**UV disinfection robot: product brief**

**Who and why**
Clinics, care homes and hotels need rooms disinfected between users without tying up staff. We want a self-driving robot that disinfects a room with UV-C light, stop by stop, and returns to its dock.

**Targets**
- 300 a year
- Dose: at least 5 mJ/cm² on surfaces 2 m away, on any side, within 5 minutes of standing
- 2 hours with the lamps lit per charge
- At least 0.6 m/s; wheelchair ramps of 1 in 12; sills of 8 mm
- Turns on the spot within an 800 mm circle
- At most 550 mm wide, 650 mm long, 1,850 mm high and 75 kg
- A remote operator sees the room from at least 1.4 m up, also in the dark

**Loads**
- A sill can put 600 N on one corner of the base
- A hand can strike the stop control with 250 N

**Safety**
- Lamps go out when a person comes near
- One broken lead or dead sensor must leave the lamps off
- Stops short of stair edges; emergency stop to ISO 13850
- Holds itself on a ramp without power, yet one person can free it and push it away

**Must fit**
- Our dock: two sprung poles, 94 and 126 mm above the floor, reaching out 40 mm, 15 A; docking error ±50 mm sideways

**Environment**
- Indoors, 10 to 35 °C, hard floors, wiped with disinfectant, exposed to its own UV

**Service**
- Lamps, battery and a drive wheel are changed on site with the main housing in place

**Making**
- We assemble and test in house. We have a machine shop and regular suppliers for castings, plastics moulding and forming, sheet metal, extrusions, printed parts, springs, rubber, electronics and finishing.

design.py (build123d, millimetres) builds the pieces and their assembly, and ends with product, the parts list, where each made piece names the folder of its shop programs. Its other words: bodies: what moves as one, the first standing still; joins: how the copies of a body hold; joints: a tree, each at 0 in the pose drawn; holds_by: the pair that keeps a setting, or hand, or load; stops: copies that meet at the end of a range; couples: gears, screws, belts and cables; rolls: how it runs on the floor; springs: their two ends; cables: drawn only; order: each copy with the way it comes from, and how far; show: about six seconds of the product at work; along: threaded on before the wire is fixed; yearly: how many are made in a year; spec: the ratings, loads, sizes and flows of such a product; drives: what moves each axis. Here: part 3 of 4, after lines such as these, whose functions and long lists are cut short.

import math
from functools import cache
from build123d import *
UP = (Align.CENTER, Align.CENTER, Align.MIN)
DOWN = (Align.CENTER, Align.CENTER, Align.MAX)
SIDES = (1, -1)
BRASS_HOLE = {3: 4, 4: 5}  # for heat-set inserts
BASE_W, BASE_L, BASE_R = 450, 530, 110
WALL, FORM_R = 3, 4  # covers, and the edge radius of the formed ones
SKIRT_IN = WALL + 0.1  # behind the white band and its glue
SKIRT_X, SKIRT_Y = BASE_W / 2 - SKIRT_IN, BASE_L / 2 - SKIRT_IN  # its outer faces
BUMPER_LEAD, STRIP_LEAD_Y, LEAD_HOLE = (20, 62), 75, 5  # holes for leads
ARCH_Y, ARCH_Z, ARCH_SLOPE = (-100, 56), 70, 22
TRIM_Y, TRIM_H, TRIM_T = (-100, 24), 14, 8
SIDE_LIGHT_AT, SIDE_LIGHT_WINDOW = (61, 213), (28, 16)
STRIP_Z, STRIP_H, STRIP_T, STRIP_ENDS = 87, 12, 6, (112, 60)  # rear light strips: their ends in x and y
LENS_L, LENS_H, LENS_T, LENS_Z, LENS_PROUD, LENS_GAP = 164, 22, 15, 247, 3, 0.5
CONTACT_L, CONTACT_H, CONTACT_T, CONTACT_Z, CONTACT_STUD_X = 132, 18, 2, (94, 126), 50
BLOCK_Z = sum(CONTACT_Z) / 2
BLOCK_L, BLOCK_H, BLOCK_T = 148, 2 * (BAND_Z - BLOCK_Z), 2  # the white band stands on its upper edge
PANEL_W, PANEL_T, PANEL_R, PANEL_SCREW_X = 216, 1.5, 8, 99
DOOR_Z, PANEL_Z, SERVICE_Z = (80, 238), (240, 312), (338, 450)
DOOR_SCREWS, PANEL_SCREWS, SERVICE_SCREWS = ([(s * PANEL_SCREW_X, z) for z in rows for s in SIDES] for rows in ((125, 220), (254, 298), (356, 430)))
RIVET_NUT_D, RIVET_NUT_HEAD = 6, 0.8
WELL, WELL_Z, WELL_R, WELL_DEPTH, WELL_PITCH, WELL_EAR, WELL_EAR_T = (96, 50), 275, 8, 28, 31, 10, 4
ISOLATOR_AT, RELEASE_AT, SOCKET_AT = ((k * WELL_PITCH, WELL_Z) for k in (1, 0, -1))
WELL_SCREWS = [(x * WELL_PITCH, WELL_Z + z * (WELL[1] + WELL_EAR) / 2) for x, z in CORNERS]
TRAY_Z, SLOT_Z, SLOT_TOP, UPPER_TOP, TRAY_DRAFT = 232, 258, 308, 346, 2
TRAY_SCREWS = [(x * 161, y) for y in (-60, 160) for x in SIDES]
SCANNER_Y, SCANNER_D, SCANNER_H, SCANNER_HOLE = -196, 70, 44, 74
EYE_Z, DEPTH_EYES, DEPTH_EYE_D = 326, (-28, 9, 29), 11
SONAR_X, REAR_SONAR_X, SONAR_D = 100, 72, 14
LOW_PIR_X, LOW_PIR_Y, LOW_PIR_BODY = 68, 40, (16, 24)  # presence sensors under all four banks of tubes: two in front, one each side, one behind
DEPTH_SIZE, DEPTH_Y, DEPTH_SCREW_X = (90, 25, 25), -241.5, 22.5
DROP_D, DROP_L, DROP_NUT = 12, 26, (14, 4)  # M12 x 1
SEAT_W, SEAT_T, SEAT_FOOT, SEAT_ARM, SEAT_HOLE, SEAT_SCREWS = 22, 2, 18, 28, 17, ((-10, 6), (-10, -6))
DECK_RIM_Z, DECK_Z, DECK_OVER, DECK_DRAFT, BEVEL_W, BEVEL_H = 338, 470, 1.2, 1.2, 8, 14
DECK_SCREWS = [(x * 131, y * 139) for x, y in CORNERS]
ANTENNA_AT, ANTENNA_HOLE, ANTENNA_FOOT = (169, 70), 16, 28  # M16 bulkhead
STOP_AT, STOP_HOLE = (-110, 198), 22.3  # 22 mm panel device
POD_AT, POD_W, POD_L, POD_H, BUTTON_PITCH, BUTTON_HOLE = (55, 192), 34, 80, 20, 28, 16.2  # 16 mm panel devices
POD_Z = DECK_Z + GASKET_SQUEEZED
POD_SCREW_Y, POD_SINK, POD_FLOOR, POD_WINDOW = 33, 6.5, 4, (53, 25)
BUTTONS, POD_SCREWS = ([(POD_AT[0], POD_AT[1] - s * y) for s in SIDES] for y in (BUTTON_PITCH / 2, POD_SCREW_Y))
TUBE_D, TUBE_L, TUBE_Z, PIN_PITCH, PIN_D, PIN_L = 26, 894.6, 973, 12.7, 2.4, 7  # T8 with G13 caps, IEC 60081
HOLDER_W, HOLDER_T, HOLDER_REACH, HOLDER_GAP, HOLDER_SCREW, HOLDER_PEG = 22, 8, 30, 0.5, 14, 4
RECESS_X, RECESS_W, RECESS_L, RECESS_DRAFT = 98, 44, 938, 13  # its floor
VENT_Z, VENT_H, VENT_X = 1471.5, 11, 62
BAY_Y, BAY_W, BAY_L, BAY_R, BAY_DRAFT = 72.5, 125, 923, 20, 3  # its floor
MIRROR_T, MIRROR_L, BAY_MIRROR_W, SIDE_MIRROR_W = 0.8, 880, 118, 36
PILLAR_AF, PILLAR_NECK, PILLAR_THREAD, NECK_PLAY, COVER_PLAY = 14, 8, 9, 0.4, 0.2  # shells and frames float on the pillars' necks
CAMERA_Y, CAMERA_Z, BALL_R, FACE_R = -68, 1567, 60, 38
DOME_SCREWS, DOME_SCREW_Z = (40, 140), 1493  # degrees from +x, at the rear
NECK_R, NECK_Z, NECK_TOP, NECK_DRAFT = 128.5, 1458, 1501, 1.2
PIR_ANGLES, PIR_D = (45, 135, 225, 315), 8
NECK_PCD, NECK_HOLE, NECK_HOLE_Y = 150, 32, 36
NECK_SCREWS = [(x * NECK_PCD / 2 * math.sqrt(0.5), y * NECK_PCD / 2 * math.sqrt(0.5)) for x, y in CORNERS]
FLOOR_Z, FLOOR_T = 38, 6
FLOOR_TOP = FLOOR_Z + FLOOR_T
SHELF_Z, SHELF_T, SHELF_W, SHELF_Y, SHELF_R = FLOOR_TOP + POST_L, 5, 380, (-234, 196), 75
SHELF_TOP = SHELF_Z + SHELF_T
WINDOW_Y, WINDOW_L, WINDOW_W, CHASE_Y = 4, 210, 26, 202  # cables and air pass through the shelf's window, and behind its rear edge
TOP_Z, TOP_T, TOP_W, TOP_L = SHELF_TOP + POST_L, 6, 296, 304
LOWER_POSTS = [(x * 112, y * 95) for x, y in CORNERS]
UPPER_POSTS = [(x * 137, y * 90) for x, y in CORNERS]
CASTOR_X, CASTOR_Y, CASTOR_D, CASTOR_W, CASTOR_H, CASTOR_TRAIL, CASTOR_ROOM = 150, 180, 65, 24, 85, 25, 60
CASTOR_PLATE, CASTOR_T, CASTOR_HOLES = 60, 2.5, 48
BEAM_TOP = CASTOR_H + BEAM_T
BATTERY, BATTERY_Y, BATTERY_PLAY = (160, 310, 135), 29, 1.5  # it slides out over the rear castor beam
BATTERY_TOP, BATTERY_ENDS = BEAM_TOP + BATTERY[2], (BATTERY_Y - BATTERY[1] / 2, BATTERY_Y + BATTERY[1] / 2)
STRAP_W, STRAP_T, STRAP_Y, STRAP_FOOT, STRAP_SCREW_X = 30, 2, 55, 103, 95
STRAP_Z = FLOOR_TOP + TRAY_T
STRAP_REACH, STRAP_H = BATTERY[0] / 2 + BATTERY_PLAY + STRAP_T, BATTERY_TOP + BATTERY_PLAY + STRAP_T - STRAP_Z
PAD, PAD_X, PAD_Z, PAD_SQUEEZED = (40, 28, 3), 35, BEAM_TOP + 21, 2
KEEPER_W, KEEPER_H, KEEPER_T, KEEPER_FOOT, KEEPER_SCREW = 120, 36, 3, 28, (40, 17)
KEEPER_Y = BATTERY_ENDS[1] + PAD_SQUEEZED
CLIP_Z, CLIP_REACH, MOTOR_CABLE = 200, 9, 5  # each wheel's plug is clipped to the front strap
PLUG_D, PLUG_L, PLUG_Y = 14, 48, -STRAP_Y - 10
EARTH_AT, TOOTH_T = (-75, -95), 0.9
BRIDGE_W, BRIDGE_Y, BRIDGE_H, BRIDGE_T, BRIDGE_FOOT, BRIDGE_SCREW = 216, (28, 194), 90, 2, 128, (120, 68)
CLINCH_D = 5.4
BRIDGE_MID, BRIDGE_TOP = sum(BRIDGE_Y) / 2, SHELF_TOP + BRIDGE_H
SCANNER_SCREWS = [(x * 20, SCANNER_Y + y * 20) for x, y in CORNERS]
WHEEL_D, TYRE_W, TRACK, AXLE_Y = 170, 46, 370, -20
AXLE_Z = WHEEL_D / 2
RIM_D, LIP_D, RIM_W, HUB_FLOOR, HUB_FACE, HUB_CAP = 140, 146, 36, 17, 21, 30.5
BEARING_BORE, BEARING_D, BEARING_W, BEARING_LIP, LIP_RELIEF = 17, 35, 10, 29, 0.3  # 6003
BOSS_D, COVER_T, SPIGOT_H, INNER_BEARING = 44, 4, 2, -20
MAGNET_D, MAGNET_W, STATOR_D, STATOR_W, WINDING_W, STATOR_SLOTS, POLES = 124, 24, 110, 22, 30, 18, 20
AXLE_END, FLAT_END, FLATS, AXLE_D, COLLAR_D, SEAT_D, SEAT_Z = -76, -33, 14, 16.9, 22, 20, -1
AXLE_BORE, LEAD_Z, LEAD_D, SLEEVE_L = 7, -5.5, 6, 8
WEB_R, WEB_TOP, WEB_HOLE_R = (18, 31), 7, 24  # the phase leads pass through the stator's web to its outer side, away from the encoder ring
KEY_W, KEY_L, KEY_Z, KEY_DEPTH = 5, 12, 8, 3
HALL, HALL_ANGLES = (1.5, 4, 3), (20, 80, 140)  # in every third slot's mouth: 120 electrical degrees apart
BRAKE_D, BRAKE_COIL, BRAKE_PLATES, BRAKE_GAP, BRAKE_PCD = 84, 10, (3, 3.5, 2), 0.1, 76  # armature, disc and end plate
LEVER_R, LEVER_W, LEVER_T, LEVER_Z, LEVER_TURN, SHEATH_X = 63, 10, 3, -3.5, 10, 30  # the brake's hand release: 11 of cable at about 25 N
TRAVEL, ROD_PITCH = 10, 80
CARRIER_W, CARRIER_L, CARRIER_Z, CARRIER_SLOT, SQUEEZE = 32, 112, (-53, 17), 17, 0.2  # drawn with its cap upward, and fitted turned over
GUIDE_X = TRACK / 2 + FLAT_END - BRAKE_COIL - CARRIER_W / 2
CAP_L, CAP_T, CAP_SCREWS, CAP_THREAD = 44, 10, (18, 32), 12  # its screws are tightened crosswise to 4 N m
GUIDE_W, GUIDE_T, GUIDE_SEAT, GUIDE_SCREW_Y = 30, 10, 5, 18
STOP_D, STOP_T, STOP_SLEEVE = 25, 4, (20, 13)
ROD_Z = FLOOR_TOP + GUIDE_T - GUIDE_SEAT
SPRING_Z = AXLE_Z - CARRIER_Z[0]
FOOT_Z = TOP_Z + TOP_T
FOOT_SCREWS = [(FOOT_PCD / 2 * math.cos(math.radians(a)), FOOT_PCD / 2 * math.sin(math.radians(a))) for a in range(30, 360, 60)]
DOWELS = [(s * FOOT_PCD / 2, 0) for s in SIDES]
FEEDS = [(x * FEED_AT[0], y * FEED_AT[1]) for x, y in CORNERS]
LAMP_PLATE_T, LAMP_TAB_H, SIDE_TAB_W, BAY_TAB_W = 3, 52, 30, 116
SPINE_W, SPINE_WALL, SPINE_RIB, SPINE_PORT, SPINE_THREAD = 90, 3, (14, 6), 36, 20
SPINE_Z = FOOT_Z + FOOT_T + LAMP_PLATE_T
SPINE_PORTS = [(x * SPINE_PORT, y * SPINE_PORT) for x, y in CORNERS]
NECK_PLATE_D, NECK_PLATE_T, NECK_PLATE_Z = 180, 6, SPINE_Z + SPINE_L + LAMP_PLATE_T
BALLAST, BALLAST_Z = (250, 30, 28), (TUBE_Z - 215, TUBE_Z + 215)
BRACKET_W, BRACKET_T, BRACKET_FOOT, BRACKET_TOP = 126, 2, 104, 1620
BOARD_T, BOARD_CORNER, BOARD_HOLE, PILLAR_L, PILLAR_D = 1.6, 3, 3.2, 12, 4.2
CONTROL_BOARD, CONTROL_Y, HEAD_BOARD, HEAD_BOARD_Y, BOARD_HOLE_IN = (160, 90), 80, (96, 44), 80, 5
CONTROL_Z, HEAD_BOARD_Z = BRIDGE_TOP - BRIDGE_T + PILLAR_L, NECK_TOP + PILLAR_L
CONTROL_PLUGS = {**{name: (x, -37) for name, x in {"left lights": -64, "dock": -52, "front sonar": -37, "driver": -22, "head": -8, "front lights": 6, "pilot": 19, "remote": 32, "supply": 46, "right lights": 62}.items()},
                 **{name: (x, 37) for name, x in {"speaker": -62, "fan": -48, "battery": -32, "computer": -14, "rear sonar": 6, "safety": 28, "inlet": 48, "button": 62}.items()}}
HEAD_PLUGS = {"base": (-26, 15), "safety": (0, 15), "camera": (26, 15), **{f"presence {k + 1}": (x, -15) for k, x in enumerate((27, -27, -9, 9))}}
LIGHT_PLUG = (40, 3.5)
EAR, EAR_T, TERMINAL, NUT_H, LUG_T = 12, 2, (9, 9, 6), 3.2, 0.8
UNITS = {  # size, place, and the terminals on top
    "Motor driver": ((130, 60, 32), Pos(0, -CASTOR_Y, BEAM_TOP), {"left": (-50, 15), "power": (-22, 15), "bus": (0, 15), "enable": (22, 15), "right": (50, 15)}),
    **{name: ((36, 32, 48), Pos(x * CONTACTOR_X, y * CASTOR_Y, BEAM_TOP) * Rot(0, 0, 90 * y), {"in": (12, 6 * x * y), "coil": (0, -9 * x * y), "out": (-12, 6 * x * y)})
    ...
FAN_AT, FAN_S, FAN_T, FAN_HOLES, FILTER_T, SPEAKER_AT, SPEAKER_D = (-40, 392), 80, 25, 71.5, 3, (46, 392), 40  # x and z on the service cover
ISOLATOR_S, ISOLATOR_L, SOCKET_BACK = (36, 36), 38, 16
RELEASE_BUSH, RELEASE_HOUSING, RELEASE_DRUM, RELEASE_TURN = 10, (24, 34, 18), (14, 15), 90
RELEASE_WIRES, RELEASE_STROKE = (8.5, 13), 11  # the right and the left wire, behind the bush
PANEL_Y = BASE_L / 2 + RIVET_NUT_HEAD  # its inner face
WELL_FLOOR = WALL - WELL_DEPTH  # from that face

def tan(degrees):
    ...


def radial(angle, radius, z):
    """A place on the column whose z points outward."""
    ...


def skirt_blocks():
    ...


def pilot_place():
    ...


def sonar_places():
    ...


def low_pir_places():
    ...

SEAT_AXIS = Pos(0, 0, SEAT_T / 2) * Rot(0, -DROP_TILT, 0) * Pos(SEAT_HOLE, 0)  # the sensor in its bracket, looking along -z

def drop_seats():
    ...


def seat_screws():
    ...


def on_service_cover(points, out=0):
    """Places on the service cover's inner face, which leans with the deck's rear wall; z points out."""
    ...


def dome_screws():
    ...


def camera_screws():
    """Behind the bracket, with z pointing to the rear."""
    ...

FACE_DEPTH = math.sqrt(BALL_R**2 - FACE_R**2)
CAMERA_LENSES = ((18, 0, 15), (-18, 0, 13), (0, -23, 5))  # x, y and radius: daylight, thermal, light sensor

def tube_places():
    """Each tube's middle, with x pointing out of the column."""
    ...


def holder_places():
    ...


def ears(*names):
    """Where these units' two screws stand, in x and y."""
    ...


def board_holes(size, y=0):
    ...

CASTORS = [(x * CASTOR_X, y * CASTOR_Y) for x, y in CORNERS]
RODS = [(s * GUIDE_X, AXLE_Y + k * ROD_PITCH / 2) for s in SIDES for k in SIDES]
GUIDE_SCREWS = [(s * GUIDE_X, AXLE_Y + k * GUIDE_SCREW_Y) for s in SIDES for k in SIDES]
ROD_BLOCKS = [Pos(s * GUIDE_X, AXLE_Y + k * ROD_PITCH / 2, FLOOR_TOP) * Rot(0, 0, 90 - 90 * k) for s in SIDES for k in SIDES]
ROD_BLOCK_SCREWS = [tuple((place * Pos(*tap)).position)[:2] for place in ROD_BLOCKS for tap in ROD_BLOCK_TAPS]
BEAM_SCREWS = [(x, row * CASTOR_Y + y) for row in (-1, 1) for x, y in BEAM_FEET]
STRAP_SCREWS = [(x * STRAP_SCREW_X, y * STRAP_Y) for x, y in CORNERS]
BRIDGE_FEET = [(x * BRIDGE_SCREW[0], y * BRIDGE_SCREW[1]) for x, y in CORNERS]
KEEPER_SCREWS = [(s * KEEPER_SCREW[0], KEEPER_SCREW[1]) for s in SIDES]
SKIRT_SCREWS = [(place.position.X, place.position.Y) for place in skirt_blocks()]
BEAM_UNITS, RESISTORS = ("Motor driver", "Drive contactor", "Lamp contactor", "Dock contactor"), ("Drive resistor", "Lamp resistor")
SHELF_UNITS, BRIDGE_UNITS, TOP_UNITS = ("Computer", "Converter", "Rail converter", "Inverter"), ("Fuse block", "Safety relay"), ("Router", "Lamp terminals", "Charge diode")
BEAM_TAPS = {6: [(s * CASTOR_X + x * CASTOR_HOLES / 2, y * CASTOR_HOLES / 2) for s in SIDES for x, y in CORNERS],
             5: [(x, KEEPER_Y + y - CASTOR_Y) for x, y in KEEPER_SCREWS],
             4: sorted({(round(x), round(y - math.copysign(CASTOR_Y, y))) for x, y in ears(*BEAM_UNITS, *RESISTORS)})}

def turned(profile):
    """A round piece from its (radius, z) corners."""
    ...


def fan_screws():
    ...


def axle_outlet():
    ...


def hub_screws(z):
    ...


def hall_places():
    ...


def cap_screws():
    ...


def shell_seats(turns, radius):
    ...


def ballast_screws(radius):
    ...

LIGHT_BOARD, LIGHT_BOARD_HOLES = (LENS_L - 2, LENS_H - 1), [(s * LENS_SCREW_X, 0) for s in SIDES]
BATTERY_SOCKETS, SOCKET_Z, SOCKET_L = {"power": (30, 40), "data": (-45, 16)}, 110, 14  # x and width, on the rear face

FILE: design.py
def make_scanner():
    with BuildPart() as scanner:
        r = SCANNER_D / 2
        add(turned([(0, 0), (r, 0), (r, 20), (r - 5, 22), (r - 7, SCANNER_H - 6), (r - 4, SCANNER_H - 5), (r - 5, SCANNER_H), (0, SCANNER_H)]))
        with Locations(*[(x, y - SCANNER_Y) for x, y in SCANNER_SCREWS]):
            Hole(3 / 2, 7)
    return scanner.part


def make_depth_camera():
    with BuildPart() as camera:
        with BuildSketch(Plane.XZ):
            RectangleRounded(DEPTH_SIZE[0], DEPTH_SIZE[2], 8, align=(Align.CENTER, Align.MIN))
        extrude(amount=DEPTH_SIZE[1] / 2, both=True)
        with GridLocations(2 * DEPTH_SCREW_X, 0, 2, 1):
            Hole(3 / 2, 5)
        with Locations(*[Location((x, -DEPTH_SIZE[1] / 2, EYE_Z - SLOT_TOP - WALL), (90, 0, 0)) for x in DEPTH_EYES]):
            Hole(4, 1)
    return camera.part


def make_drop_sensor():
    with BuildPart() as sensor:
        Cylinder(DROP_D / 2, 8, align=DOWN)
        with BuildSketch():
            RegularPolygon(DROP_NUT[0] / 2, 6, major_radius=False)
        extrude(amount=DROP_NUT[1])
        Cylinder(DROP_D / 2, DROP_L, align=UP)
    return sensor.part


def make_side_light():
    with BuildPart() as light:
        Box(SIDE_LIGHT_WINDOW[0] + 12, SIDE_LIGHT_WINDOW[1] + 10, 6, align=DOWN)
        with GridLocations(9, 0, 3, 1):
            Box(5, 5, 1.6, align=UP)
    return light.part


def make_fan_frame():
    """Its inlet lies on z = 0, and it blows toward -z."""
    with BuildPart() as frame:
        with BuildSketch():
            RectangleRounded(FAN_S, FAN_S, 4)
            with GridLocations(FAN_HOLES, FAN_HOLES, 2, 2):
                Circle(4.3 / 2, mode=Mode.SUBTRACT)
            Circle(FAN_S / 2 - 1.8, mode=Mode.SUBTRACT)
        extrude(amount=-FAN_T)
        with BuildSketch(Plane.XY.offset(-FAN_T)):
            Circle(17.5)
            Rectangle(FAN_S, 3)
            Rectangle(3, FAN_S)
        extrude(amount=3)
        with Locations((0, 0, -FAN_T)):
            Cylinder(4, FAN_T - 6, align=UP)
    return frame.part


def make_fan_rotor():
    with BuildPart() as rotor:
        with Locations((0, 0, -1.5)):
            Cylinder(17.5, FAN_T - 5, align=DOWN)
        with Locations((0, 0, -FAN_T)):
            Cylinder(4.05, FAN_T - 5.9, align=UP, mode=Mode.SUBTRACT)
        with Locations(*[Rot(0, 0, k * 360 / 7) * Pos(25, 0, -11.5) * Rot(50, 0, 0) for k in range(7)]):
            Box(22, 18, 1.2)
    return rotor.part


def make_fan_filter():
    with BuildPart() as screen:
        with BuildSketch():
            RectangleRounded(FAN_S, FAN_S, 4)
            with GridLocations(FAN_HOLES, FAN_HOLES, 2, 2):
                Circle(4.3 / 2, mode=Mode.SUBTRACT)
            with GridLocations(9, 9, 7, 7):
                Rectangle(7.5, 7.5, mode=Mode.SUBTRACT)
        extrude(amount=-FILTER_T)
    return screen.part


def make_isolator():
    """Key switch, put through from behind; the back of the well is z = 0."""
    with BuildPart() as switch:
        Box(*ISOLATOR_S, ISOLATOR_L, align=DOWN)
        Cylinder(16 / 2, 7, align=UP)
        with Locations((0, 0, 7)):
            Box(2, 8, 6, align=DOWN, mode=Mode.SUBTRACT)
    return switch.part


def make_charge_socket():
    with BuildPart() as socket:
        Cylinder(16 / 2, SOCKET_BACK, align=DOWN)
        Cylinder(19 / 2, 5, align=UP)
        with Locations((0, 0, 5)):
            Hole(6.5, 9)
    return socket.part


def make_release_bush():
    """Its flange lies in the well on z = 0."""
    return turned([(3.05, 3), (9.5, 3), (9.5, 0), (8, 0), (8, -RELEASE_BUSH), (3.05, -RELEASE_BUSH)])


def make_release_knob():
    """With its spindle, and the drum that winds in both wires."""
    with BuildPart() as knob:
        with BuildSketch(Plane.XY.offset(3.1)):
            Circle(7)
            SlotOverall(28, 7, rotation=90)
        extrude(amount=17)
        fillet(knob.edges().group_by(Axis.Z)[-1], 1)
        with Locations((0, 0, 3.1)):
            Cylinder(3, RELEASE_BUSH + 4, align=DOWN)
        with Locations((0, 0, -RELEASE_BUSH - 0.1)):
            Cylinder(RELEASE_DRUM[0] / 2, RELEASE_DRUM[1], align=DOWN)
    return knob.part


def make_release_housing():
    """Clips on behind the bush, and takes both sheaths from below."""
    with BuildPart() as housing:
        with BuildSketch():
            RectangleRounded(*RELEASE_HOUSING[:2], 3)
        extrude(amount=-RELEASE_HOUSING[2])
        Hole(RELEASE_DRUM[0] / 2 + 0.5, RELEASE_DRUM[1] + 1)
        with Locations(*[(0, 0, -depth) for depth in RELEASE_WIRES]):
            Box(RELEASE_DRUM[0], RELEASE_HOUSING[1], 2, align=(Align.CENTER, Align.MAX, Align.CENTER), mode=Mode.SUBTRACT)
    return housing.part


def make_speaker():
    return turned([(0, -4), (SPEAKER_D / 2 - 4, 0), (SPEAKER_D / 2, 0), (SPEAKER_D / 2, -3), (11, -8), (11, -14), (0, -14)])

def make_ring_terminal():
    with BuildPart() as terminal:
        with BuildSketch():
            Circle(4.5)
            Rectangle(5, 12, align=(Align.CENTER, Align.MIN))
            Circle(4.3 / 2, mode=Mode.SUBTRACT)
        extrude(amount=LUG_T)
        with Locations(Location((0, 12, 3), (90, 0, 0))):
            Cylinder(2.8, 10)
    return terminal.part


# ---------------------------------------------------------------- fasteners

HEADS = {"ISO4762": {3: (5.5, 3), 4: (7, 4), 5: (8.5, 5), 6: (10, 6), 8: (13, 8)}, "ISO7380": {3: (5.7, 1.65), 4: (7.6, 2.2), 5: (9.5, 2.75), 6: (10.5, 3.3)},
         "ISO10642": {4: (8.96, 2.48), 6: (13.44, 3.72)}}


@cache
def make_screw(name):
    """From its standard name, such as "ISO4762 M6x12"."""
    standard, size = name.split()
    d, length = map(float, size.lstrip("M").split("x"))
    across, high = HEADS[standard][d]
    head = {"ISO4762": [(d / 2, 0), (across / 2, 0), (across / 2, 0.9 * high), (0.45 * across, high), (0, high)],
            "ISO10642": [(d / 2, -high), (across / 2, 0), (0, 0)]}.get(standard, [(d / 2, 0), (across / 2, 0), (0.45 * across, 0.45 * high), (0.28 * across, high), (0, high)])
    with BuildPart() as screw:
        add(turned([(0, -length), (0.38 * d, -length), (d / 2, 0.12 * d - length), *head]))
        with BuildSketch(Plane.XY.offset(head[-1][1])):
            RegularPolygon((0.4 if standard == "ISO4762" else 0.3) * d, 6, major_radius=False)
        extrude(amount=-0.55 * high, mode=Mode.SUBTRACT)
    return screw.part


def hexagon(d, across, height):
    """A nut on z = 0."""
    with BuildPart() as nut:
        with BuildSketch():
            RegularPolygon(across / 2, 6, major_radius=False)
            Circle(d / 2, mode=Mode.SUBTRACT)
        extrude(amount=height)
    return nut.part


def make_lock_nut():
    with BuildPart() as nut:
        add(hexagon(4, 7, NUT_H))
        add(turned([(2, NUT_H), (3.3, NUT_H), (2.8, 5), (2, 5)]))
    return nut.part


def heat_set_insert(d, length):
    return turned([(d / 2, 0), (BRASS_HOLE[d] / 2, 0), (BRASS_HOLE[d] / 2, -length), (d / 2, -length)])


STUD_L, FEMALE_L = 6, 10
STAND_OFFS = {"Long stand-off": (4, 50), "Neck stand-off": (5, 25)}


def make_stand_off(name):
    d, length = STAND_OFFS[name]
    with BuildPart() as pillar:
        with BuildSketch():
            RegularPolygon((d + 3) / 2, 6, major_radius=False)
        extrude(amount=length)
        Cylinder(d / 2, STUD_L, align=DOWN)
        with Locations((0, 0, length)):
            Hole(d / 2, FEMALE_L)
    return pillar.part


def make_rivet_nut(grip=WALL):
    """As set in a wall whose outer face is z = 0."""
    r, end = RIVET_NUT_D / 2, -grip - 6
    return turned([(2, RIVET_NUT_HEAD), (4.5, RIVET_NUT_HEAD), (4.5, 0), (r, 0), (r, -grip), (4, -grip), (4, -grip - 1), (r, -grip - 1), (r, end), (2, end)])


def make_thumb_screw():
    """DIN 464 M5 x 8."""
    return turned([(0, -8), (2, -8), (2.5, -7.5), (2.5, 0), (5, 0), (5, 7.5), (10, 7.5), (10, 11.5), (0, 11.5)])


def make_clinch_nut():
    return turned([(2, -0.9), (CLINCH_D / 2, -0.9), (CLINCH_D / 2, 0), (7.9 / 2, 0), (7.9 / 2, 2), (2, 2)])


def grommet(hole, bore, grip):
    """Its groove runs from z = 0 up."""
    r, rim = hole / 2, hole / 2 + 1.5
    return turned([(bore / 2, -1.5), (rim, -1.5), (rim, 0), (r, 0), (r, grip), (rim, grip), (rim, grip + 1.5), (bore / 2, grip + 1.5)])


def pin(d, length):
    return turned([(0, 0), (0.4 * d, 0), (d / 2, 0.1 * d), (d / 2, length - 0.1 * d), (0.4 * d, length), (0, length)])


def make_set_screw():
    """ISO 4026 M4 x 12."""
    with BuildPart() as screw:
        add(turned([(0, -2 * STUD_L), (1.5, -2 * STUD_L), (2, 0.5 - 2 * STUD_L), (2, 0), (0, 0)]))
        with BuildSketch():
            RegularPolygon(1, 6, major_radius=False)
        extrude(amount=-2.5, mode=Mode.SUBTRACT)
    return screw.part


def make_stud():
    return turned([(0, 0), (2, 0), (2, 15.5), (1.5, 16), (0, 16)])


# ---------------------------------------------------------------- where each copy stands

HERE, OVER, FRONT, REAR = Location(), Rot(180, 0, 0), Rot(90, 0, 0), Rot(90, 0, 0) * Rot(0, 180, 0)


def level(points, z, turn=HERE):
    return [Pos(x, y, z) * turn for x, y in points]


def on_panel(points, out=0):
    return [Pos(x, PANEL_Y + out, z) * REAR for x, z in points]


def on_hubs(place):
    return [hub * place for hub in HUBS]


def on_sides(y, z, x=SKIRT_X):
    return [Pos(s * x, y, z) * Rot(0, 0, s * 90) * FRONT for s in SIDES]


HUBS = on_sides(AXLE_Y, AXLE_Z, TRACK / 2)  # right, left: z outward, y up
GUIDES = [(s * GUIDE_X, AXLE_Y) for s in SIDES]
CASTOR_PLACES = level(CASTORS, CASTOR_H, Rot(0, 0, -90))
STUDS = [Pos(s * CONTACT_STUD_X, -SKIRT_Y - BLOCK_T - CONTACT_T, z) * Rot(-90, 0, 0) * Rot(0, 0, -90 * s) for z in CONTACT_Z for s in SIDES]
STUD_GRIP = CONTACT_T + BLOCK_T + WALL
EARTH = Pos(*EARTH_AT, TOP_Z) * OVER * Rot(0, 0, 180)
DOOR_GRIP = SKIRT_IN + WALL
DROP_PLACES = [seat * SEAT_AXIS for seat in drop_seats()]
LENS = Pos(0, LENS_T - LENS_PROUD - BASE_L / 2, LENS_Z + LENS_H / 2) * Rot(-90, 0, 0)
CAMERA = Pos(0, CAMERA_Y, CAMERA_Z) * FRONT
STOP = Pos(*STOP_AT, DECK_Z + 1)
PILLARS = level(board_holes(CONTROL_BOARD, CONTROL_Y), BRIDGE_TOP - BRIDGE_T) + level(board_holes(HEAD_BOARD, HEAD_BOARD_Y), NECK_TOP)
FAN_PLACE = Plane(on_service_cover([FAN_AT], -FILTER_T)[0])
PIR_R = NECK_R - WALL - (VENT_Z - NECK_Z) * tan(NECK_DRAFT) - 0.3

AT = {
    "Floor plate": [Pos(0, 0, FLOOR_Z)],
    "Sensor bracket": drop_seats(),
    "Bracket screw": [place * Pos(0, 0, -WALL) * OVER for place in seat_screws()],
    "Drop sensor": [place * Pos(0, 0, SEAT_T / 2) for place in DROP_PLACES],
    "Sensor nut": [place * Pos(0, 0, -SEAT_T / 2) * OVER for place in DROP_PLACES],
    "Castor beam": level([(0, -CASTOR_Y), (0, CASTOR_Y)], FLOOR_TOP),
    "Beam screw": level(BEAM_SCREWS, FLOOR_Z, OVER),
    **dict.fromkeys(("Castor plate", "Castor fork", "Castor wheel"), CASTOR_PLACES),
    "Castor screw": level([(x, row * CASTOR_Y + y) for row in (-1, 1) for x, y in BEAM_TAPS[6]], CASTOR_H - CASTOR_T, OVER),
    **dict.fromkeys(("Axle", "Hub shell", "Hub cover", "Tyre", "Stator", "Winding", "Magnet ring"), HUBS),
    "Stator key": on_hubs(Pos(0, SEAT_D / 2 - KEY_DEPTH, KEY_Z) * Rot(-90, 0, 0)),
    "Outlet sleeve": on_hubs(axle_outlet() * Pos(0, 0, 1 - SLEEVE_L)) + on_hubs(Pos(0, -WEB_HOLE_R, WEB_TOP - SLEEVE_L)),
    "Axle sleeve": on_hubs(Pos(0, 0, AXLE_END - 1)),
    "Read head": on_hubs(Pos(0, 0, SEAT_Z)),
    "Hall sensor": [hub * place for hub in HUBS for place in hall_places()],
    "Wave washer": on_hubs(Pos(0, 0, INNER_BEARING + BEARING_W)),
    **dict.fromkeys(("Brake body", "Brake disc", "Brake lever"), on_hubs(Pos(0, 0, FLAT_END))),
    "Encoder ring": on_hubs(Pos(0, 0, SPIGOT_H - RIM_W / 2)),
    **dict.fromkeys(("Bearing inner ring", "Bearing outer ring"), [hub * Pos(0, 0, z) for hub in HUBS for z in (HUB_FLOOR, INNER_BEARING)]),
    "Hub screw": [hub * place for hub in HUBS for place in hub_screws(-RIM_W / 2 - COVER_T)],
    "Wheel carrier": level(GUIDES, AXLE_Z, OVER),
    "Axle cap": level(GUIDES, AXLE_Z - FLATS / 2, OVER),
    "Cap screw": [Pos(*guide) * place for guide in GUIDES for place in level(cap_screws(), AXLE_Z - FLATS / 2 - CAP_T, OVER)],
    "Bush": level(RODS, SPRING_Z, OVER) + level(RODS, AXLE_Z - CARRIER_Z[1]),
    "Guide block": level(GUIDES, SHELF_Z, OVER),
    "Rod block": ROD_BLOCKS,
    "Guide rod": level(RODS, ROD_Z),
    "Rod screw": level(RODS, FLOOR_TOP, OVER) + level(RODS, SHELF_Z),
    "Guide screw": level(ROD_BLOCK_SCREWS, FLOOR_Z, OVER) + level(GUIDE_SCREWS, SHELF_TOP),
    "Spring": level(RODS, SPRING_Z),
    "Stop ring": level(RODS, FLOOR_TOP + GUIDE_T) + level(RODS, SPRING_Z + TRAVEL),
    "Stop sleeve": level(RODS, SPRING_Z + TRAVEL + STOP_T),
    "Battery tray": [Pos(0, 0, FLOOR_TOP)],
    "Battery": [Pos(0, BATTERY_Y, BEAM_TOP)],
    "Battery keeper": [Pos(0, KEEPER_Y, BEAM_TOP)],
    "Battery screw": level([(x, KEEPER_Y + y) for x, y in KEEPER_SCREWS], BEAM_TOP + KEEPER_T),
    "Battery strap": level([(0, s * STRAP_Y) for s in SIDES], STRAP_Z),
    "Battery pad": [Pos(s * PAD_X, y, PAD_Z) * turn for y, turn in ((BATTERY_ENDS[0] - PAD_SQUEEZED, FRONT), (KEEPER_Y, REAR)) for s in SIDES],
    "Cable clip": on_sides(-STRAP_Y, CLIP_Z, STRAP_REACH),
    "Wheel plug": level([(s * (STRAP_REACH + CLIP_REACH), PLUG_Y) for s in SIDES], CLIP_Z, REAR),
    "Strap screw": level(STRAP_SCREWS, STRAP_Z + STRAP_T),
    "Post": level(LOWER_POSTS, FLOOR_TOP) + level(UPPER_POSTS, SHELF_TOP),
    "Post screw": level(LOWER_POSTS, FLOOR_Z, OVER) + level(UPPER_POSTS, SHELF_Z, OVER),
    **{name: [unit[1]] for name, unit in UNITS.items()},
    "Unit screw": [UNITS[name][1] * Pos(s * (UNITS[name][0][0] + EAR) / 2, 0, EAR_T) for name in BEAM_UNITS + SHELF_UNITS + BRIDGE_UNITS + TOP_UNITS for s in SIDES],
    "Resistor screw": level(ears(*RESISTORS), BEAM_TOP + EAR_T),
    **dict.fromkeys(("Skirt", "White band", "Front bumper", "Rear bumper", "Scanner tray", "Upper band", "Deck cover", "Neck ring", "Dome", "Top insert", "Camera bezel"), [HERE]),
    "Skirt block": skirt_blocks(),
    "Block insert": level(SKIRT_SCREWS, FLOOR_TOP, OVER),
    "Skirt screw": level(SKIRT_SCREWS, FLOOR_Z, OVER),
    **dict.fromkeys(("Side inset", "Side lens"), [Plane.YZ.offset(x).location for x in (SKIRT_X, -SKIRT_X - WALL)]),
    "Side light": on_sides(*SIDE_LIGHT_AT, SKIRT_X - WALL),
    "Arch trim": on_sides(sum(TRIM_Y) / 2, ARCH_Z + TRIM_H / 2),
    "Light strip": [Pos(0, 0, STRIP_Z + STRIP_H / 2) * Rot(0, turn, 0) for turn in (0, 180)],
    "Contact block": [Pos(0, -SKIRT_Y, BLOCK_Z) * FRONT],
    "Contact strip": [Pos(0, -SKIRT_Y - BLOCK_T, z) * FRONT for z in CONTACT_Z],
    "Contact stud": STUDS,
    "Earth stud": [EARTH * Pos(0, 0, -TOP_T)],
    "Ring terminal": [*[STUDS[k] * Pos(0, 0, STUD_GRIP + NUT_H) for k in (0, 3)], EARTH * Pos(0, 0, TOOTH_T)],  # between two nuts: no plastic carries the contact's pressure
    "Contact nut": [STUDS[k] * Pos(0, 0, STUD_GRIP + rise) for rise in (0, NUT_H + LUG_T) for k in (0, 3)],
    "Contact lock nut": [STUDS[k] * Pos(0, 0, STUD_GRIP) for k in (1, 2)],  # they stay on as the skirt creeps; all four nuts on the skirt are seated with 0.25 N m
    "Tooth washer": [EARTH, EARTH * Pos(0, 0, TOOTH_T + LUG_T)],
    "Earth nut": [EARTH * Pos(0, 0, 2 * TOOTH_T + LUG_T)],
    "Rivet nut": on_panel(DOOR_SCREWS[2:] + PANEL_SCREWS, -RIVET_NUT_HEAD) + on_service_cover(SERVICE_SCREWS, -RIVET_NUT_HEAD),
    "Long rivet nut": on_panel(DOOR_SCREWS[:2], -RIVET_NUT_HEAD),
    "Shelf": [Pos(0, 0, SHELF_Z)],
    "Window edging": [Pos(0, WINDOW_Y, SHELF_Z)],
    "Scanner": [Pos(0, SCANNER_Y, SHELF_TOP)],
    "Scanner screw": level(SCANNER_SCREWS, SHELF_Z, OVER),
    "Board pillar": PILLARS,
    "Control board": [Pos(0, CONTROL_Y, CONTROL_Z)],
    "Board screw": [place * Pos(0, 0, PILLAR_L + BOARD_T) for place in PILLARS],
    "Equipment bridge": [Pos(0, BRIDGE_MID, SHELF_TOP)],
    "Clinch nut": level(ears(*BRIDGE_UNITS), BRIDGE_TOP - BRIDGE_T, OVER),
    "Bridge screw": level([(x, BRIDGE_MID + y) for x, y in BRIDGE_FEET], SHELF_TOP + BRIDGE_T),
    "Long stand-off": level(TRAY_SCREWS, SHELF_TOP),
    "Tray screw": level(TRAY_SCREWS, SLOT_TOP + WALL),
    "Pilot lamp": [pilot_place()],
    "Light lens": [LENS],
    "Light board": [LENS * Pos(0, 0, BOARD_T) * OVER],
    "Lens screw": [LENS * Pos(x, y, BOARD_T) for x, y in LIGHT_BOARD_HOLES],
    "Depth camera": [Pos(0, DEPTH_Y, SLOT_TOP + WALL)],
    "Depth screw": level([(s * DEPTH_SCREW_X, DEPTH_Y) for s in SIDES], SLOT_TOP, OVER),
    "Sonar": sonar_places(),
    "Low presence sensor": [place * Pos(0, 0, -WALL) for place in low_pir_places()],
    "Top plate": [Pos(0, 0, TOP_Z)],
    "Plate screw": level(LOWER_POSTS, SHELF_TOP) + level(UPPER_POSTS, FOOT_Z),
    "Dowel": level(DOWELS, TOP_Z + 1),
    "Foot plate": [Pos(0, 0, FOOT_Z)],
    "Foot screw": level(FOOT_SCREWS, TOP_Z, OVER),
    "Lamp plate": [Pos(0, 0, SPINE_Z - LAMP_PLATE_T), Pos(0, 0, NECK_PLATE_Z) * OVER],
    "Feed grommet": level(FEEDS, TOP_Z),
    "Spine": [Pos(0, 0, SPINE_Z)],
    "Lower spine screw": level(SPINE_PORTS, FOOT_Z, OVER),
    "Upper spine screw": level(SPINE_PORTS, NECK_PLATE_Z + NECK_PLATE_T),
    "Neck plate": [Pos(0, 0, NECK_PLATE_Z)],
    "Ballast": [radial(turn, SPINE_W / 2, z) for turn in (0, 180) for z in BALLAST_Z],
    "Ballast screw": ballast_screws(SPINE_W / 2 + EAR_T),
    "Pillar stud": shell_seats((0, 180, -90, 90), SPINE_W / 2 + STUD_L),
    "Shell pillar": shell_seats((0, 180), SPINE_W / 2),
    "Frame pillar": shell_seats((-90, 90), SPINE_W / 2),
    "Deck screw": level(DECK_SCREWS, DECK_Z),
    "Antenna base": [Pos(*ANTENNA_AT, DECK_Z)],
    "Antenna": [Pos(*ANTENNA_AT, DECK_Z + ANTENNA_FOOT)],
    "Deck seal": [Pos(0, 0, DECK_Z)],
    "Pod gasket": [Pos(*POD_AT, DECK_Z)],
    "Switch pod": [Pos(*POD_AT, POD_Z)],
    "Wall insert": level(POD_SCREWS, DECK_Z) + [radial(a, NECK_R - (DOME_SCREW_Z - NECK_Z) * tan(NECK_DRAFT) - 0.1, DOME_SCREW_Z) for a in DOME_SCREWS] + on_panel(WELL_SCREWS),
    "Pod screw": level(POD_SCREWS, POD_Z + POD_FLOOR),
    "Reset button": [Pos(*BUTTONS[0], POD_Z + POD_H)],
    "Power button": [Pos(*BUTTONS[1], POD_Z + POD_H)],
    "Panel nut": level([ANTENNA_AT], DECK_Z - WALL, OVER) + level(BUTTONS, POD_Z, OVER) + on_panel([ISOLATOR_AT], WELL_FLOOR)
                 + [place * OVER for place in on_panel([SOCKET_AT, RELEASE_AT], -WELL_DEPTH)],
    "Stop legend": [Pos(*STOP_AT, DECK_Z)],
    **dict.fromkeys(("Stop body", "Stop head"), [STOP]),
    "Stop nut": [Pos(*STOP_AT, DECK_Z - WALL) * OVER],
    "Stop contacts": [STOP * Pos(0, 0, -13)],
    "Lamp holder": holder_places(),
    "Holder screw": [place * Pos(3 - HOLDER_REACH, 0, -HOLDER_SCREW) * Rot(0, 90, 0) for place in holder_places()],
    "Neck stand-off": level(NECK_SCREWS, NECK_PLATE_Z + NECK_PLATE_T),
    "Presence sensor": [radial(a, PIR_R, VENT_Z) for a in PIR_ANGLES],
    "Camera bracket": [Pos(0, 0, NECK_TOP)],
    "Neck screw": level(NECK_SCREWS[:2], NECK_TOP) + level(NECK_SCREWS[2:], NECK_TOP + BRACKET_T),
    "Neck grommet": [Pos(0, NECK_HOLE_Y, NECK_TOP - WALL)],
    "Head board": [Pos(0, HEAD_BOARD_Y, HEAD_BOARD_Z)],
    "Camera": [CAMERA],
    "Camera face": [CAMERA * Pos(0, 0, FACE_DEPTH)],
    "Camera lens": [CAMERA * Pos(*CAMERA_LENSES[0][:2], FACE_DEPTH - 1.5)],
    "Camera screw": camera_screws(),
    "Dome screw": [place * Pos(0, 0, -0.04) for place in dome_screws()],
    **dict.fromkeys(("Column shell", "Bay frame"), [HERE, Rot(0, 0, 180)]),
    "Side reflector": [Rot(0, 0, turn) * Pos(0, -RECESS_X - COVER_PLAY, TUBE_Z) * FRONT for turn in (90, -90)],
    "Bay reflector": [Rot(0, 0, turn) * Pos(0, -BAY_Y - COVER_PLAY, TUBE_Z) * FRONT for turn in (0, 180)],
    "Shell screw": shell_seats((0, 180), RECESS_X + COVER_PLAY + MIRROR_T) + shell_seats((-90, 90), BAY_Y + COVER_PLAY + MIRROR_T),
    "Tube": tube_places(),
    "Rear panel": on_panel([(0, sum(PANEL_Z) / 2)]),
    "Battery door": on_panel([(0, sum(DOOR_Z) / 2)]),
    "Service cover": on_service_cover([(0, sum(SERVICE_Z) / 2)]),
    "Panel screw": on_panel(PANEL_SCREWS + DOOR_SCREWS, PANEL_T) + on_service_cover(SERVICE_SCREWS, PANEL_T),
    "Fan filter": on_service_cover([FAN_AT]),
    **dict.fromkeys(("Fan frame", "Fan rotor"), [FAN_PLACE.location]),
    "Fan screw": on_service_cover(fan_screws(), PANEL_T),
    "Fan nut": [place * OVER for place in on_service_cover(fan_screws(), -FILTER_T - FAN_T)],
    "Socket well": on_panel([(0, WELL_Z)]),
    "Well screw": on_panel(WELL_SCREWS, PANEL_T),
    "Isolator": on_panel([ISOLATOR_AT], -WELL_DEPTH),
    "Charge socket": on_panel([SOCKET_AT], WELL_FLOOR),
    **dict.fromkeys(("Release bush", "Release knob"), on_panel([RELEASE_AT], WELL_FLOOR)),
    "Release housing": on_panel([RELEASE_AT], WELL_FLOOR - RELEASE_BUSH),
    "Speaker": on_service_cover([SPEAKER_AT]),
}

# All carry a nylon locking patch
SCREWS = {
    "Beam screw": "ISO4762 M6x12", "Castor screw": "ISO7380 M6x10", "Hub screw": "ISO10642 M4x12", "Cap screw": "ISO4762 M5x20", "Rod screw": "ISO4762 M6x16",
    "Guide screw": "ISO4762 M6x14", "Strap screw": "ISO4762 M4x10", "Post screw": "ISO4762 M6x16", "Unit screw": "ISO4762 M4x8", "Skirt screw": "ISO7380 M4x12",
    "Scanner screw": "ISO4762 M3x10", "Board screw": "ISO7380 M3x6", "Bridge screw": "ISO4762 M4x8", "Tray screw": "ISO7380 M4x12", "Depth screw": "ISO7380 M3x6",
    "Plate screw": "ISO10642 M6x16", "Foot screw": "ISO4762 M8x16", "Lower spine screw": "ISO4762 M8x30", "Upper spine screw": "ISO4762 M8x25", "Ballast screw": "ISO4762 M4x8",
    "Deck screw": "ISO7380 M4x10", "Holder screw": "ISO7380 M3x6", "Neck screw": "ISO7380 M5x12", "Camera screw": "ISO4762 M4x10", "Dome screw": "ISO7380 M3x8",
    "Pod screw": "ISO4762 M3x8", "Lens screw": "ISO7380 M3x8", "Bracket screw": "ISO7380 M3x6", "Resistor screw": "ISO4762 M4x6",
    "Shell screw": "ISO7380 M4x8", "Well screw": "ISO7380 M3x6", "Panel screw": "ISO7380 M4x14", "Fan screw": "ISO7380 M4x35",
}


def placed(name, piece=None):
    """All copies of a piece; a screw needs only its name."""
    shape = make_screw(SCREWS[name]) if piece is None else piece
    return [place * shape for place in AT[name]]


# ---------------------------------------------------------------- wiring


def cable(d, colour, *corners, bodies=(), bend=3.6):
    """A cable from end to end round these corners; bodies: where its first corners lie, if not on the frame; bend: their radius, in diameters."""
    points = [Vector(*c) for c in corners]
    legs = [b - a for a, b in zip(points, points[1:])]
    ways = [leg.normalized() for leg in legs]
    want = [0, *(bend * d * tan(a.get_angle(b) / 2) for a, b in zip(ways, ways[1:])), 0]
    share = [min(1, leg.length / max(want[k] + want[k + 1], 1)) for k, leg in enumerate(legs)]
    through = [(0, points[0], ways[0])]
    for k in range(1, len(legs)):
        cut = want[k] * min(share[k - 1], share[k])
        through += [(k, points[k] - ways[k - 1] * cut, ways[k - 1]), (k, points[k] + ways[k] * cut, ways[k])]
    through.append((len(legs), points[-1], ways[-1]))
    kept = [through[0]] + [b for a, b in zip(through, through[1:]) if (b[1] - a[1]).length > 0.5]
    return {"d": d, "finish": f"{colour} rubber", "through": [[bodies[k] if k < len(bodies) else "frame", [round(v, 2) for v in p], [round(v, 3) for v in way]] for k, p, way in kept]}


def pair(first, last, *corners, spread=(0, 0, 1), d=1.6):
    """A red and a black lead side by side; first, last: the step from each end's middle to its red terminal."""
    steps = [first, first, *[spread] * (len(corners) - 4), last, last]
    return [cable(d, colour, *[Vector(*c) + Vector(*step) * s for c, step in zip(corners, steps)]) for colour, s in (("red", 1), ("black", -1))]


def power_pair(across, *corners):
    """Two cores of 2.5 mm2, side by side in this direction."""
    step = tuple(1.9 * v for v in across)
    return pair(step, step, *corners, spread=step, d=3.6)


def up(point, z):
    """A cable's end, and its first corner straight above at height z."""
    return [tuple(point), (point[0], point[1], z)]


def down(point, z):
    return up(point, z)[::-1]


def terminal(unit, name):
    size, place, terminals = UNITS[unit]
    return tuple((place * Pos(*terminals[name], size[2] + TERMINAL[2])).position)


def plug(name):
    x, y = CONTROL_PLUGS[name]
    return x, CONTROL_Y + y, CONTROL_Z + BOARD_T


def head_plug(name):
    x, y = HEAD_PLUGS[name]
    return x, HEAD_BOARD_Y + y, HEAD_BOARD_Z + BOARD_T


def pole(name, shift=0):
    return BATTERY_SOCKETS[name][0] + shift, BATTERY_ENDS[1] + SOCKET_L, BEAM_TOP + SOCKET_Z


def spot(place, x=0, y=0, z=0):
    return tuple((place * Pos(x, y, z)).position)


def arch(d, colour, start, end, z):
    return cable(d, colour, *up(start, z), *down(end, z))


def riser(x, z, end, top, y=WINDOW_Y):
    """Along the battery's lid at height z, up through the shelf's window, and over onto a terminal."""
    return [(x, y, z), (x, y, top), *down(end, top)]


def chase(x, z, end, top):
    """From height z up behind shelf and bridge, and over onto a terminal."""
    return riser(x, z, end, top, CHASE_Y)


def from_below(start, x, end, top, y=BRIDGE_Y[0] - 8):
    """From a terminal under the bridge, round its edge at y, and over onto a terminal."""
    return [*up(start, BRIDGE_LANE), *riser(x, BRIDGE_LANE, end, top, y)]


def mirrored(s, *corners):
    return [(s * x, y, z) for x, y, z in corners]


SIDE_LANE, LOW_LANE, HIGH_LANE, BRIDGE_LANE, BOARD_LANE, UNIT_LANE, DECK_LANE = 218, 235, 243, 322, 384, 400, 412
AXLE_X, SIDE_X = TRACK / 2 + AXLE_END, 95  # SIDE_X: between battery and posts
BUTTON_Z = POD_Z + POD_H - 36
SIDE_LIGHT = (SKIRT_X - WALL - 6, *SIDE_LIGHT_AT)
STRIP_FEED = (SKIRT_X, STRIP_LEAD_Y, STRIP_Z + STRIP_H / 2)

def power_cables():
    fuse, low, rail = (lambda name, unit=unit: terminal(unit, name) for unit in ("Fuse block", "Converter", "Rail converter"))
    drive, lamp, dock = (lambda name, unit=unit: terminal(f"{unit} contactor", name) for unit in ("Drive", "Lamp", "Dock"))
    x, low_z, high_z = ISOLATOR_AT[0], *(WELL_Z + s * ISOLATOR_S[1] / 2 for s in (-1, 1))
    inlet = lambda shift: (SOCKET_AT[0] + shift, PANEL_Y + WELL_FLOOR - SOCKET_BACK, WELL_Z)
    diode = lambda name: terminal("Charge diode", name)
    *strips, earth = [spot(place, 0, 17, 3) for place in AT["Ring terminal"]]
    plus, minus, front = pole("power", 8), pole("power", -8), -SKIRT_Y + 24
    return [
        cable(6, "red", plus, *down((plus[0], 228, low_z), plus[2])),
        cable(6, "red", *riser(x - 12, high_z, fuse("plus"), DECK_LANE + 8, CHASE_Y + 2)),
        cable(6, "black", minus, (minus[0], 236, minus[2]), (-76, 236, minus[2] + 25), *chase(-76, SHELF_TOP, fuse("minus"), DECK_LANE)),
        cable(4.5, "orange", inlet(-2), (inlet(-2)[0], CHASE_Y + 8, WELL_Z), *chase(-62, WELL_Z + 10, diode("in"), DECK_LANE + 10)),
        cable(4.5, "orange", *up(diode("out"), DECK_LANE + 8), *down(fuse("charger"), DECK_LANE + 6)),
        cable(2, "grey", inlet(4), *riser(inlet(4)[0], WELL_Z, plug("inlet"), DECK_LANE + 18, CHASE_Y + 2)),
        *power_pair((1, 0, 0), *up(drive("in"), 180), *chase(-SIDE_X, SIDE_LANE, fuse("drives"), UNIT_LANE)),
        *power_pair((1, 0, 0), *up(lamp("in"), 180), *chase(SIDE_X, SIDE_LANE, fuse("lamps"), DECK_LANE + 6)),
        *[arch(1.6, "red", terminal(f"{unit} contactor", end), terminal(f"{unit} resistor", end), 160) for unit in ("Drive", "Lamp") for end in ("in", "out")],
        *power_pair((1, 0, 0), *up(drive("out"), SIDE_LANE), (-SIDE_X, 120, SIDE_LANE), (-SIDE_X, -135, SIDE_LANE), *down(terminal("Motor driver", "power"), SIDE_LANE)),
        *power_pair((1, 0, 0), *up(lamp("out"), SIDE_LANE), (SIDE_X, 120, SIDE_LANE), *riser(SIDE_X - 4, SIDE_LANE, terminal("Inverter", "in"), BRIDGE_LANE + 16)),
        *power_pair((1, 0, 0), *up(dock("in"), LOW_LANE), *riser(-SIDE_X + 4, LOW_LANE, fuse("dock"), UNIT_LANE + 4)),
        *[cable(4, colour, *up((dock("out")[0] + shift, *dock("out")[1:]), lane), (lane_x, front, lane), (lane_x, front - 6, end[2]), (end[0] + side * 16, end[1], end[2]), end)
          for colour, shift, lane, lane_x, end, side in (("red", 2, 185, 105, strips[0], 1), ("black", -2, 175, -105, strips[1], -1))],
        cable(4, "orange", *from_below(low("in"), -68, fuse("converter"), UNIT_LANE)),
        cable(4, "orange", *from_below(rail("in"), 40, fuse("rail"), UNIT_LANE + 4)),
        arch(3.5, "black", low("computer"), terminal("Computer", "power"), BRIDGE_LANE),
        cable(3.5, "black", *from_below(low("router"), -58, terminal("Router", "power"), DECK_LANE)),
        cable(3.5, "black", *from_below(rail("board"), 52, plug("supply"), BOARD_LANE, WINDOW_Y + 8)),
        cable(3.5, "black", *from_below(rail("safety"), 68, terminal("Safety relay", "supply"), UNIT_LANE)),
        cable(2, "grey", *from_below(rail("remote"), 30, plug("remote"), BOARD_LANE)),
        arch(2, "grey", low("remote"), rail("remote"), BRIDGE_LANE - 14),
        cable(6, "black", *up(terminal("Inverter", "out"), 365), *down(terminal("Lamp terminals", "in"), 365)),
        cable(3, "green", *up(terminal("Lamp terminals", "earth"), DECK_LANE), (earth[0], earth[1] + 20, DECK_LANE), (earth[0], earth[1] + 20, earth[2]), earth),
    ]


def wheel_cables():
    """Phases, Hall and encoder leads leave through the axle; they and the brake's lead reach the wheel's plug in loops that follow the springing."""
    runs, plug_x, plug_end = [], STRAP_REACH + CLIP_REACH, PLUG_Y + PLUG_L
    for s, side, hub in zip(SIDES, ("right", "left"), HUBS):
        carrier, inner, split = f"{side} carrier", lambda *p: spot(hub, *p), LEAD_Z - 9
        loop = mirrored(s, (AXLE_X - 18, AXLE_Y, AXLE_Z), (AXLE_X - 18, AXLE_Y + 40, 140), (plug_x, AXLE_Y + 40, CLIP_Z - 2), (plug_x, plug_end, CLIP_Z - 2))
        runs.append(cable(MOTOR_CABLE, "black", inner(0, 0, split), *loop, bodies=[carrier] * 2))
        onward = mirrored(s, (plug_x, PLUG_Y, CLIP_Z - 2), (plug_x - 2, -110, 194), (plug_x - 2, -150, 175))
        runs.append(cable(MOTOR_CABLE, "black", *onward, *down(terminal("Motor driver", side), 175)))
        high = LEAD_Z + 1.2
        runs.append(cable(1.6, "grey", inner(0, 1.2, split), inner(0, 1.2, high), inner(0, -13, high), inner(0, -17, SEAT_Z - BOARD_T), bodies=[carrier] * 4, bend=3.1))
        for colour, x, drop in (("yellow", -1.2, 0), ("green", 0, 1.2), ("blue", 1.2, 0)):  # phases, 0.75 mm2, gripped in the sleeves of axle and stator
            low, web, top = LEAD_Z - drop, -WEB_HOLE_R - drop, (STATOR_W + WINDING_W) / 4 + 0.2 - drop
            corners = (x, -drop, split), (x, -drop, low), (x, web, low), (x, web, top), (3 * x, 18 - STATOR_D / 2, top)
            runs.append(cable(1.6, colour, *[inner(*corner) for corner in corners], bodies=[carrier] * len(corners), bend=3.1))
        for angle, place in zip(HALL_ANGLES, hall_places()):  # laced to the winding and varnished with it
            inward = lambda z: spot(hub * Rot(0, 0, angle), 29.5, 0, z)
            runs.append(cable(1, "grey", spot(hub * place), spot(hub * place, z=-3.2), inward(-STATOR_W / 2 - 3.2), inward(SEAT_Z - BOARD_T), bodies=[carrier] * 4))
        brake = [inner(0, BRAKE_D / 2 + rise, FLAT_END - BRAKE_COIL + 2.5) for rise in (0, 40)]
        loop = mirrored(s, (SIDE_X + 9, AXLE_Y, 167), (SIDE_X + 6, AXLE_Y + 26, 178), (plug_x + 4, AXLE_Y + 26, CLIP_Z + 3), (plug_x + 3, plug_end, CLIP_Z + 3))
        runs.append(cable(3, "yellow", *brake, *loop, bodies=[carrier] * 2))
        onward = mirrored(s, (plug_x + 3, PLUG_Y, CLIP_Z + 3), (SIDE_X + 6, PLUG_Y - 18, CLIP_Z + 3), (SIDE_X + 6, PLUG_Y - 18, LOW_LANE))
        runs.append(cable(3, "yellow", *onward, *riser(s * (SIDE_X + 4), LOW_LANE, terminal("Safety relay", f"{side} brake"), UNIT_LANE + 8)))
    return runs


def release_cables():
    """A Bowden cable from the release knob to each brake's lever: its sheath, and the wire that runs in it."""
    runs, x, z, low, half = [], TRACK / 2 + FLAT_END + LEVER_Z, AXLE_Z + LEVER_R, BATTERY_TOP + 7, RELEASE_STROKE / 2
    for s, side, depth in zip(SIDES, ("right", "left"), RELEASE_WIRES):
        y = PANEL_Y + WELL_FLOOR - RELEASE_BUSH - depth
        *way, eye = mirrored(s, (x, y, low), (x, 70, z), (x, AXLE_Y + SHEATH_X + LEVER_T / 2, z), (x, AXLE_Y + LEVER_W / 2, z))
        sheath = cable(4, "black", *up((half, y, WELL_Z - RELEASE_HOUSING[1] / 2), low), *way, bodies=["frame"] * 4 + [f"{side} carrier"], bend=6)
        wire = [["release knob", [half, y, WELL_Z - half], [0, 0, -1]], *sheath["through"], [f"{side} brake lever", eye, [0, -1, 0]]]
        runs += [sheath, {"d": 1.5, "finish": "stainless steel", "through": wire}]
    return runs


def safety_cables():
    relay = lambda name: terminal("Safety relay", name)
    x, z = BUMPER_LEAD
    tails = [[spot(place, z=DROP_L + run) for run in (0, 14)] for place in AT["Drop sensor"]]
    backs = [[spot(place, z=-LOW_PIR_BODY[1] - run) for run in (0, 30)] for place in AT["Low presence sensor"]]
    return [
        cable(4, "yellow", *up((*STOP_AT, DECK_Z - 46), UNIT_LANE - 8), (-90, 218, UNIT_LANE - 8), (20, 218, UNIT_LANE + 4), *down(relay("stop"), UNIT_LANE + 4)),
        cable(3, "yellow", *up((*BUTTONS[0], BUTTON_Z), 436), *down(relay("reset"), DECK_LANE)),
        cable(2, "grey", *up((*BUTTONS[1], BUTTON_Z), 428), *down(plug("button"), 424)),
        cable(3, "yellow", *up(terminal("Drive contactor", "coil"), 190), *chase(-SIDE_X + 9, LOW_LANE, relay("drives"), UNIT_LANE - 4)),
        cable(3, "yellow", *up(terminal("Lamp contactor", "coil"), 190), *chase(SIDE_X - 9, LOW_LANE, relay("lamps"), UNIT_LANE - 4)),
        cable(3, "yellow", (x, -SKIRT_Y, z), (x, -236, z), (x, -236, LOW_LANE), *riser(26, LOW_LANE, relay("front edge"), UNIT_LANE - 2)),
        cable(3, "yellow", (x, SKIRT_Y, z), (x, 238, z), (SIDE_X, 238, z + 4), (SIDE_X, 238, LOW_LANE), *chase(60, HIGH_LANE + 20, relay("rear edge"), UNIT_LANE - 4)),
        cable(3, "yellow", *up(terminal("Motor driver", "enable"), HIGH_LANE), *riser(34, HIGH_LANE, relay("driver"), UNIT_LANE + 2)),
        arch(2.5, "yellow", terminal("Inverter", "remote"), relay("inverter"), UNIT_LANE - 4),
        *[cable(2.5, "yellow", *tail, (tail[1][0] * 0.7, -130, BOARD_LANE - 16), *riser(76 + 4 * k, BOARD_LANE - 8, relay("front floor"), UNIT_LANE, WINDOW_Y - 20)[1:]) for k, tail in enumerate(tails[:2])],
        *[cable(2.5, "yellow", *tail, (tail[1][0], tail[1][1], UNIT_LANE - 2), *down(relay("rear floor"), UNIT_LANE - 2)) for tail in tails[2:]],
        *[cable(2.5, "yellow", *back, (back[1][0], -170, BOARD_LANE + 6), (110 + 4 * k, 20, BOARD_LANE + 6), (110 + 4 * k, 150, UNIT_LANE), *down(relay("front presence"), UNIT_LANE))
          for k, back in enumerate(backs[:2][::-1])],
        *[cable(2.5, "yellow", *back, (back[1][0] * 0.8, 60, DECK_LANE + 20), *down(relay("side presence"), DECK_LANE + 20)) for back in backs[2:4]],
        cable(2.5, "yellow", backs[4][0], (0, CHASE_Y + 18, backs[4][0][2]), *riser(36, EYE_Z + 10, relay("rear presence"), DECK_LANE + 2, CHASE_Y + 8)),
        arch(3, "yellow", relay("board"), plug("safety"), UNIT_LANE - 4),
        cable(3, "grey", *up(terminal("Dock contactor", "coil"), HIGH_LANE), (-80, -110, HIGH_LANE), *riser(-52, HIGH_LANE, plug("dock"), BOARD_LANE)),
    ]


def signal_cables():
    computer, router = lambda name: terminal("Computer", name), lambda name: terminal("Router", name)
    fan = spot(FAN_PLACE.location, 0, 3 - FAN_S / 2, -FAN_T)
    pilot, speaker, data = spot(pilot_place(), z=-18), spot(AT["Speaker"][0], z=-14), pole("data")
    sonar = lambda k, shift=0: [spot(AT["Sonar"][k], shift, 0, -20 - run) for run in (0, 14)]
    loop = lambda x: [(x + 60, 222, 372), (x + 60, 222, 440), (x, 222, 440), (x, 190, DECK_LANE + 12)]  # lets the service cover come 150 off
    return [
        cable(3, "grey", data, (data[0], 226, data[2]), (data[0], 226, HIGH_LANE), *chase(-42, HIGH_LANE + 20, plug("battery"), UNIT_LANE - 6)),
        cable(3.5, "grey", *up(terminal("Motor driver", "bus"), LOW_LANE), *riser(-22, LOW_LANE, plug("driver"), BOARD_LANE)),
        cable(3.5, "grey", *from_below(computer("board"), -4, plug("computer"), UNIT_LANE - 6, CHASE_Y)),
        cable(4, "blue", *from_below(computer("network"), -34, router("network"), DECK_LANE + 2, CHASE_Y)),
        cable(3.5, "black", *up((0, SCANNER_Y, SHELF_TOP), LOW_LANE), (8, -170, HIGH_LANE), *riser(12, HIGH_LANE, computer("scanner"), BRIDGE_LANE)),
        cable(3.5, "black", (20, DEPTH_Y + DEPTH_SIZE[1] / 2, BRIDGE_LANE + 6), *down(computer("depth"), BRIDGE_LANE + 6)),
        cable(3, "black", *up(router("antenna"), DECK_LANE + 4), (ANTENNA_AT[0], 125, DECK_LANE + 4), *down((*ANTENNA_AT, DECK_Z - 16), DECK_LANE + 4)),
        *pair((-1, 0, 0), (-1, 0, 0), fan, (fan[0], 222, fan[2]), *loop(-48), *down(plug("fan"), DECK_LANE + 12), spread=(0, 1, 0)),
        cable(2.5, "grey", speaker, (speaker[0], 230, speaker[2]), (speaker[0], 228, 448), (-62, 222, 448), *down(plug("speaker"), DECK_LANE + 12)),
        cable(2, "grey", pilot, (192, pilot[1], HIGH_LANE), (130, 60, HIGH_LANE), (100, 50, HIGH_LANE), *riser(19, HIGH_LANE, plug("pilot"), BOARD_LANE)),
        cable(2.5, "grey", *sonar(0), (SONAR_X - 14, -214, EYE_Z + 8), (14 - SONAR_X, -214, EYE_Z + 8), *sonar(1, 3)[::-1]),
        cable(2.5, "grey", *sonar(1, -3), (-SONAR_X, -150, EYE_Z + 20), *riser(-37, EYE_Z + 20, plug("front sonar"), BOARD_LANE, WINDOW_Y - 20)),
        cable(2.5, "grey", *sonar(2), (REAR_SONAR_X, 227, 348), (-REAR_SONAR_X, 227, 348), *sonar(3, -3)[::-1]),
        cable(2.5, "grey", *sonar(3, 3), *chase(-66, EYE_Z, plug("rear sonar"), UNIT_LANE - 8)),
    ]


def light_cables():
    """The light bar's lead has a loop that lets the tray rise 100 before it is unplugged."""
    x, y, z = spot(AT["Light board"][0], LIGHT_PLUG[0], LIGHT_PLUG[1] - 6.5, -2.4)
    across = (1, 0, 0)
    runs = pair(across, across, *up((x, y, z), 165), (x, y + 34, 165), (x, y + 34, LOW_LANE), (x, -100, LOW_LANE), *riser(5, LOW_LANE, plug("front lights"), BOARD_LANE), spread=across)
    lx, ly, lz = SIDE_LIGHT
    for s, side in zip(SIDES, ("right", "left")):
        inward = mirrored(s, (lx, ly - 8, lz), (190, ly - 8, lz), (150, ly, LOW_LANE), (100, ly - 4, LOW_LANE))
        runs += pair((0, 1, 0), across, *inward, *riser(s * 62, LOW_LANE, plug(f"{side} lights"), BOARD_LANE), spread=(0.8, 0.8, 0))
        runs += pair((0, 1, 0), (0, 1, 0), *mirrored(s, (lx, ly + 12, lz), (200, ly + 12, lz), (200, *STRIP_FEED[1:]), STRIP_FEED))
    return runs
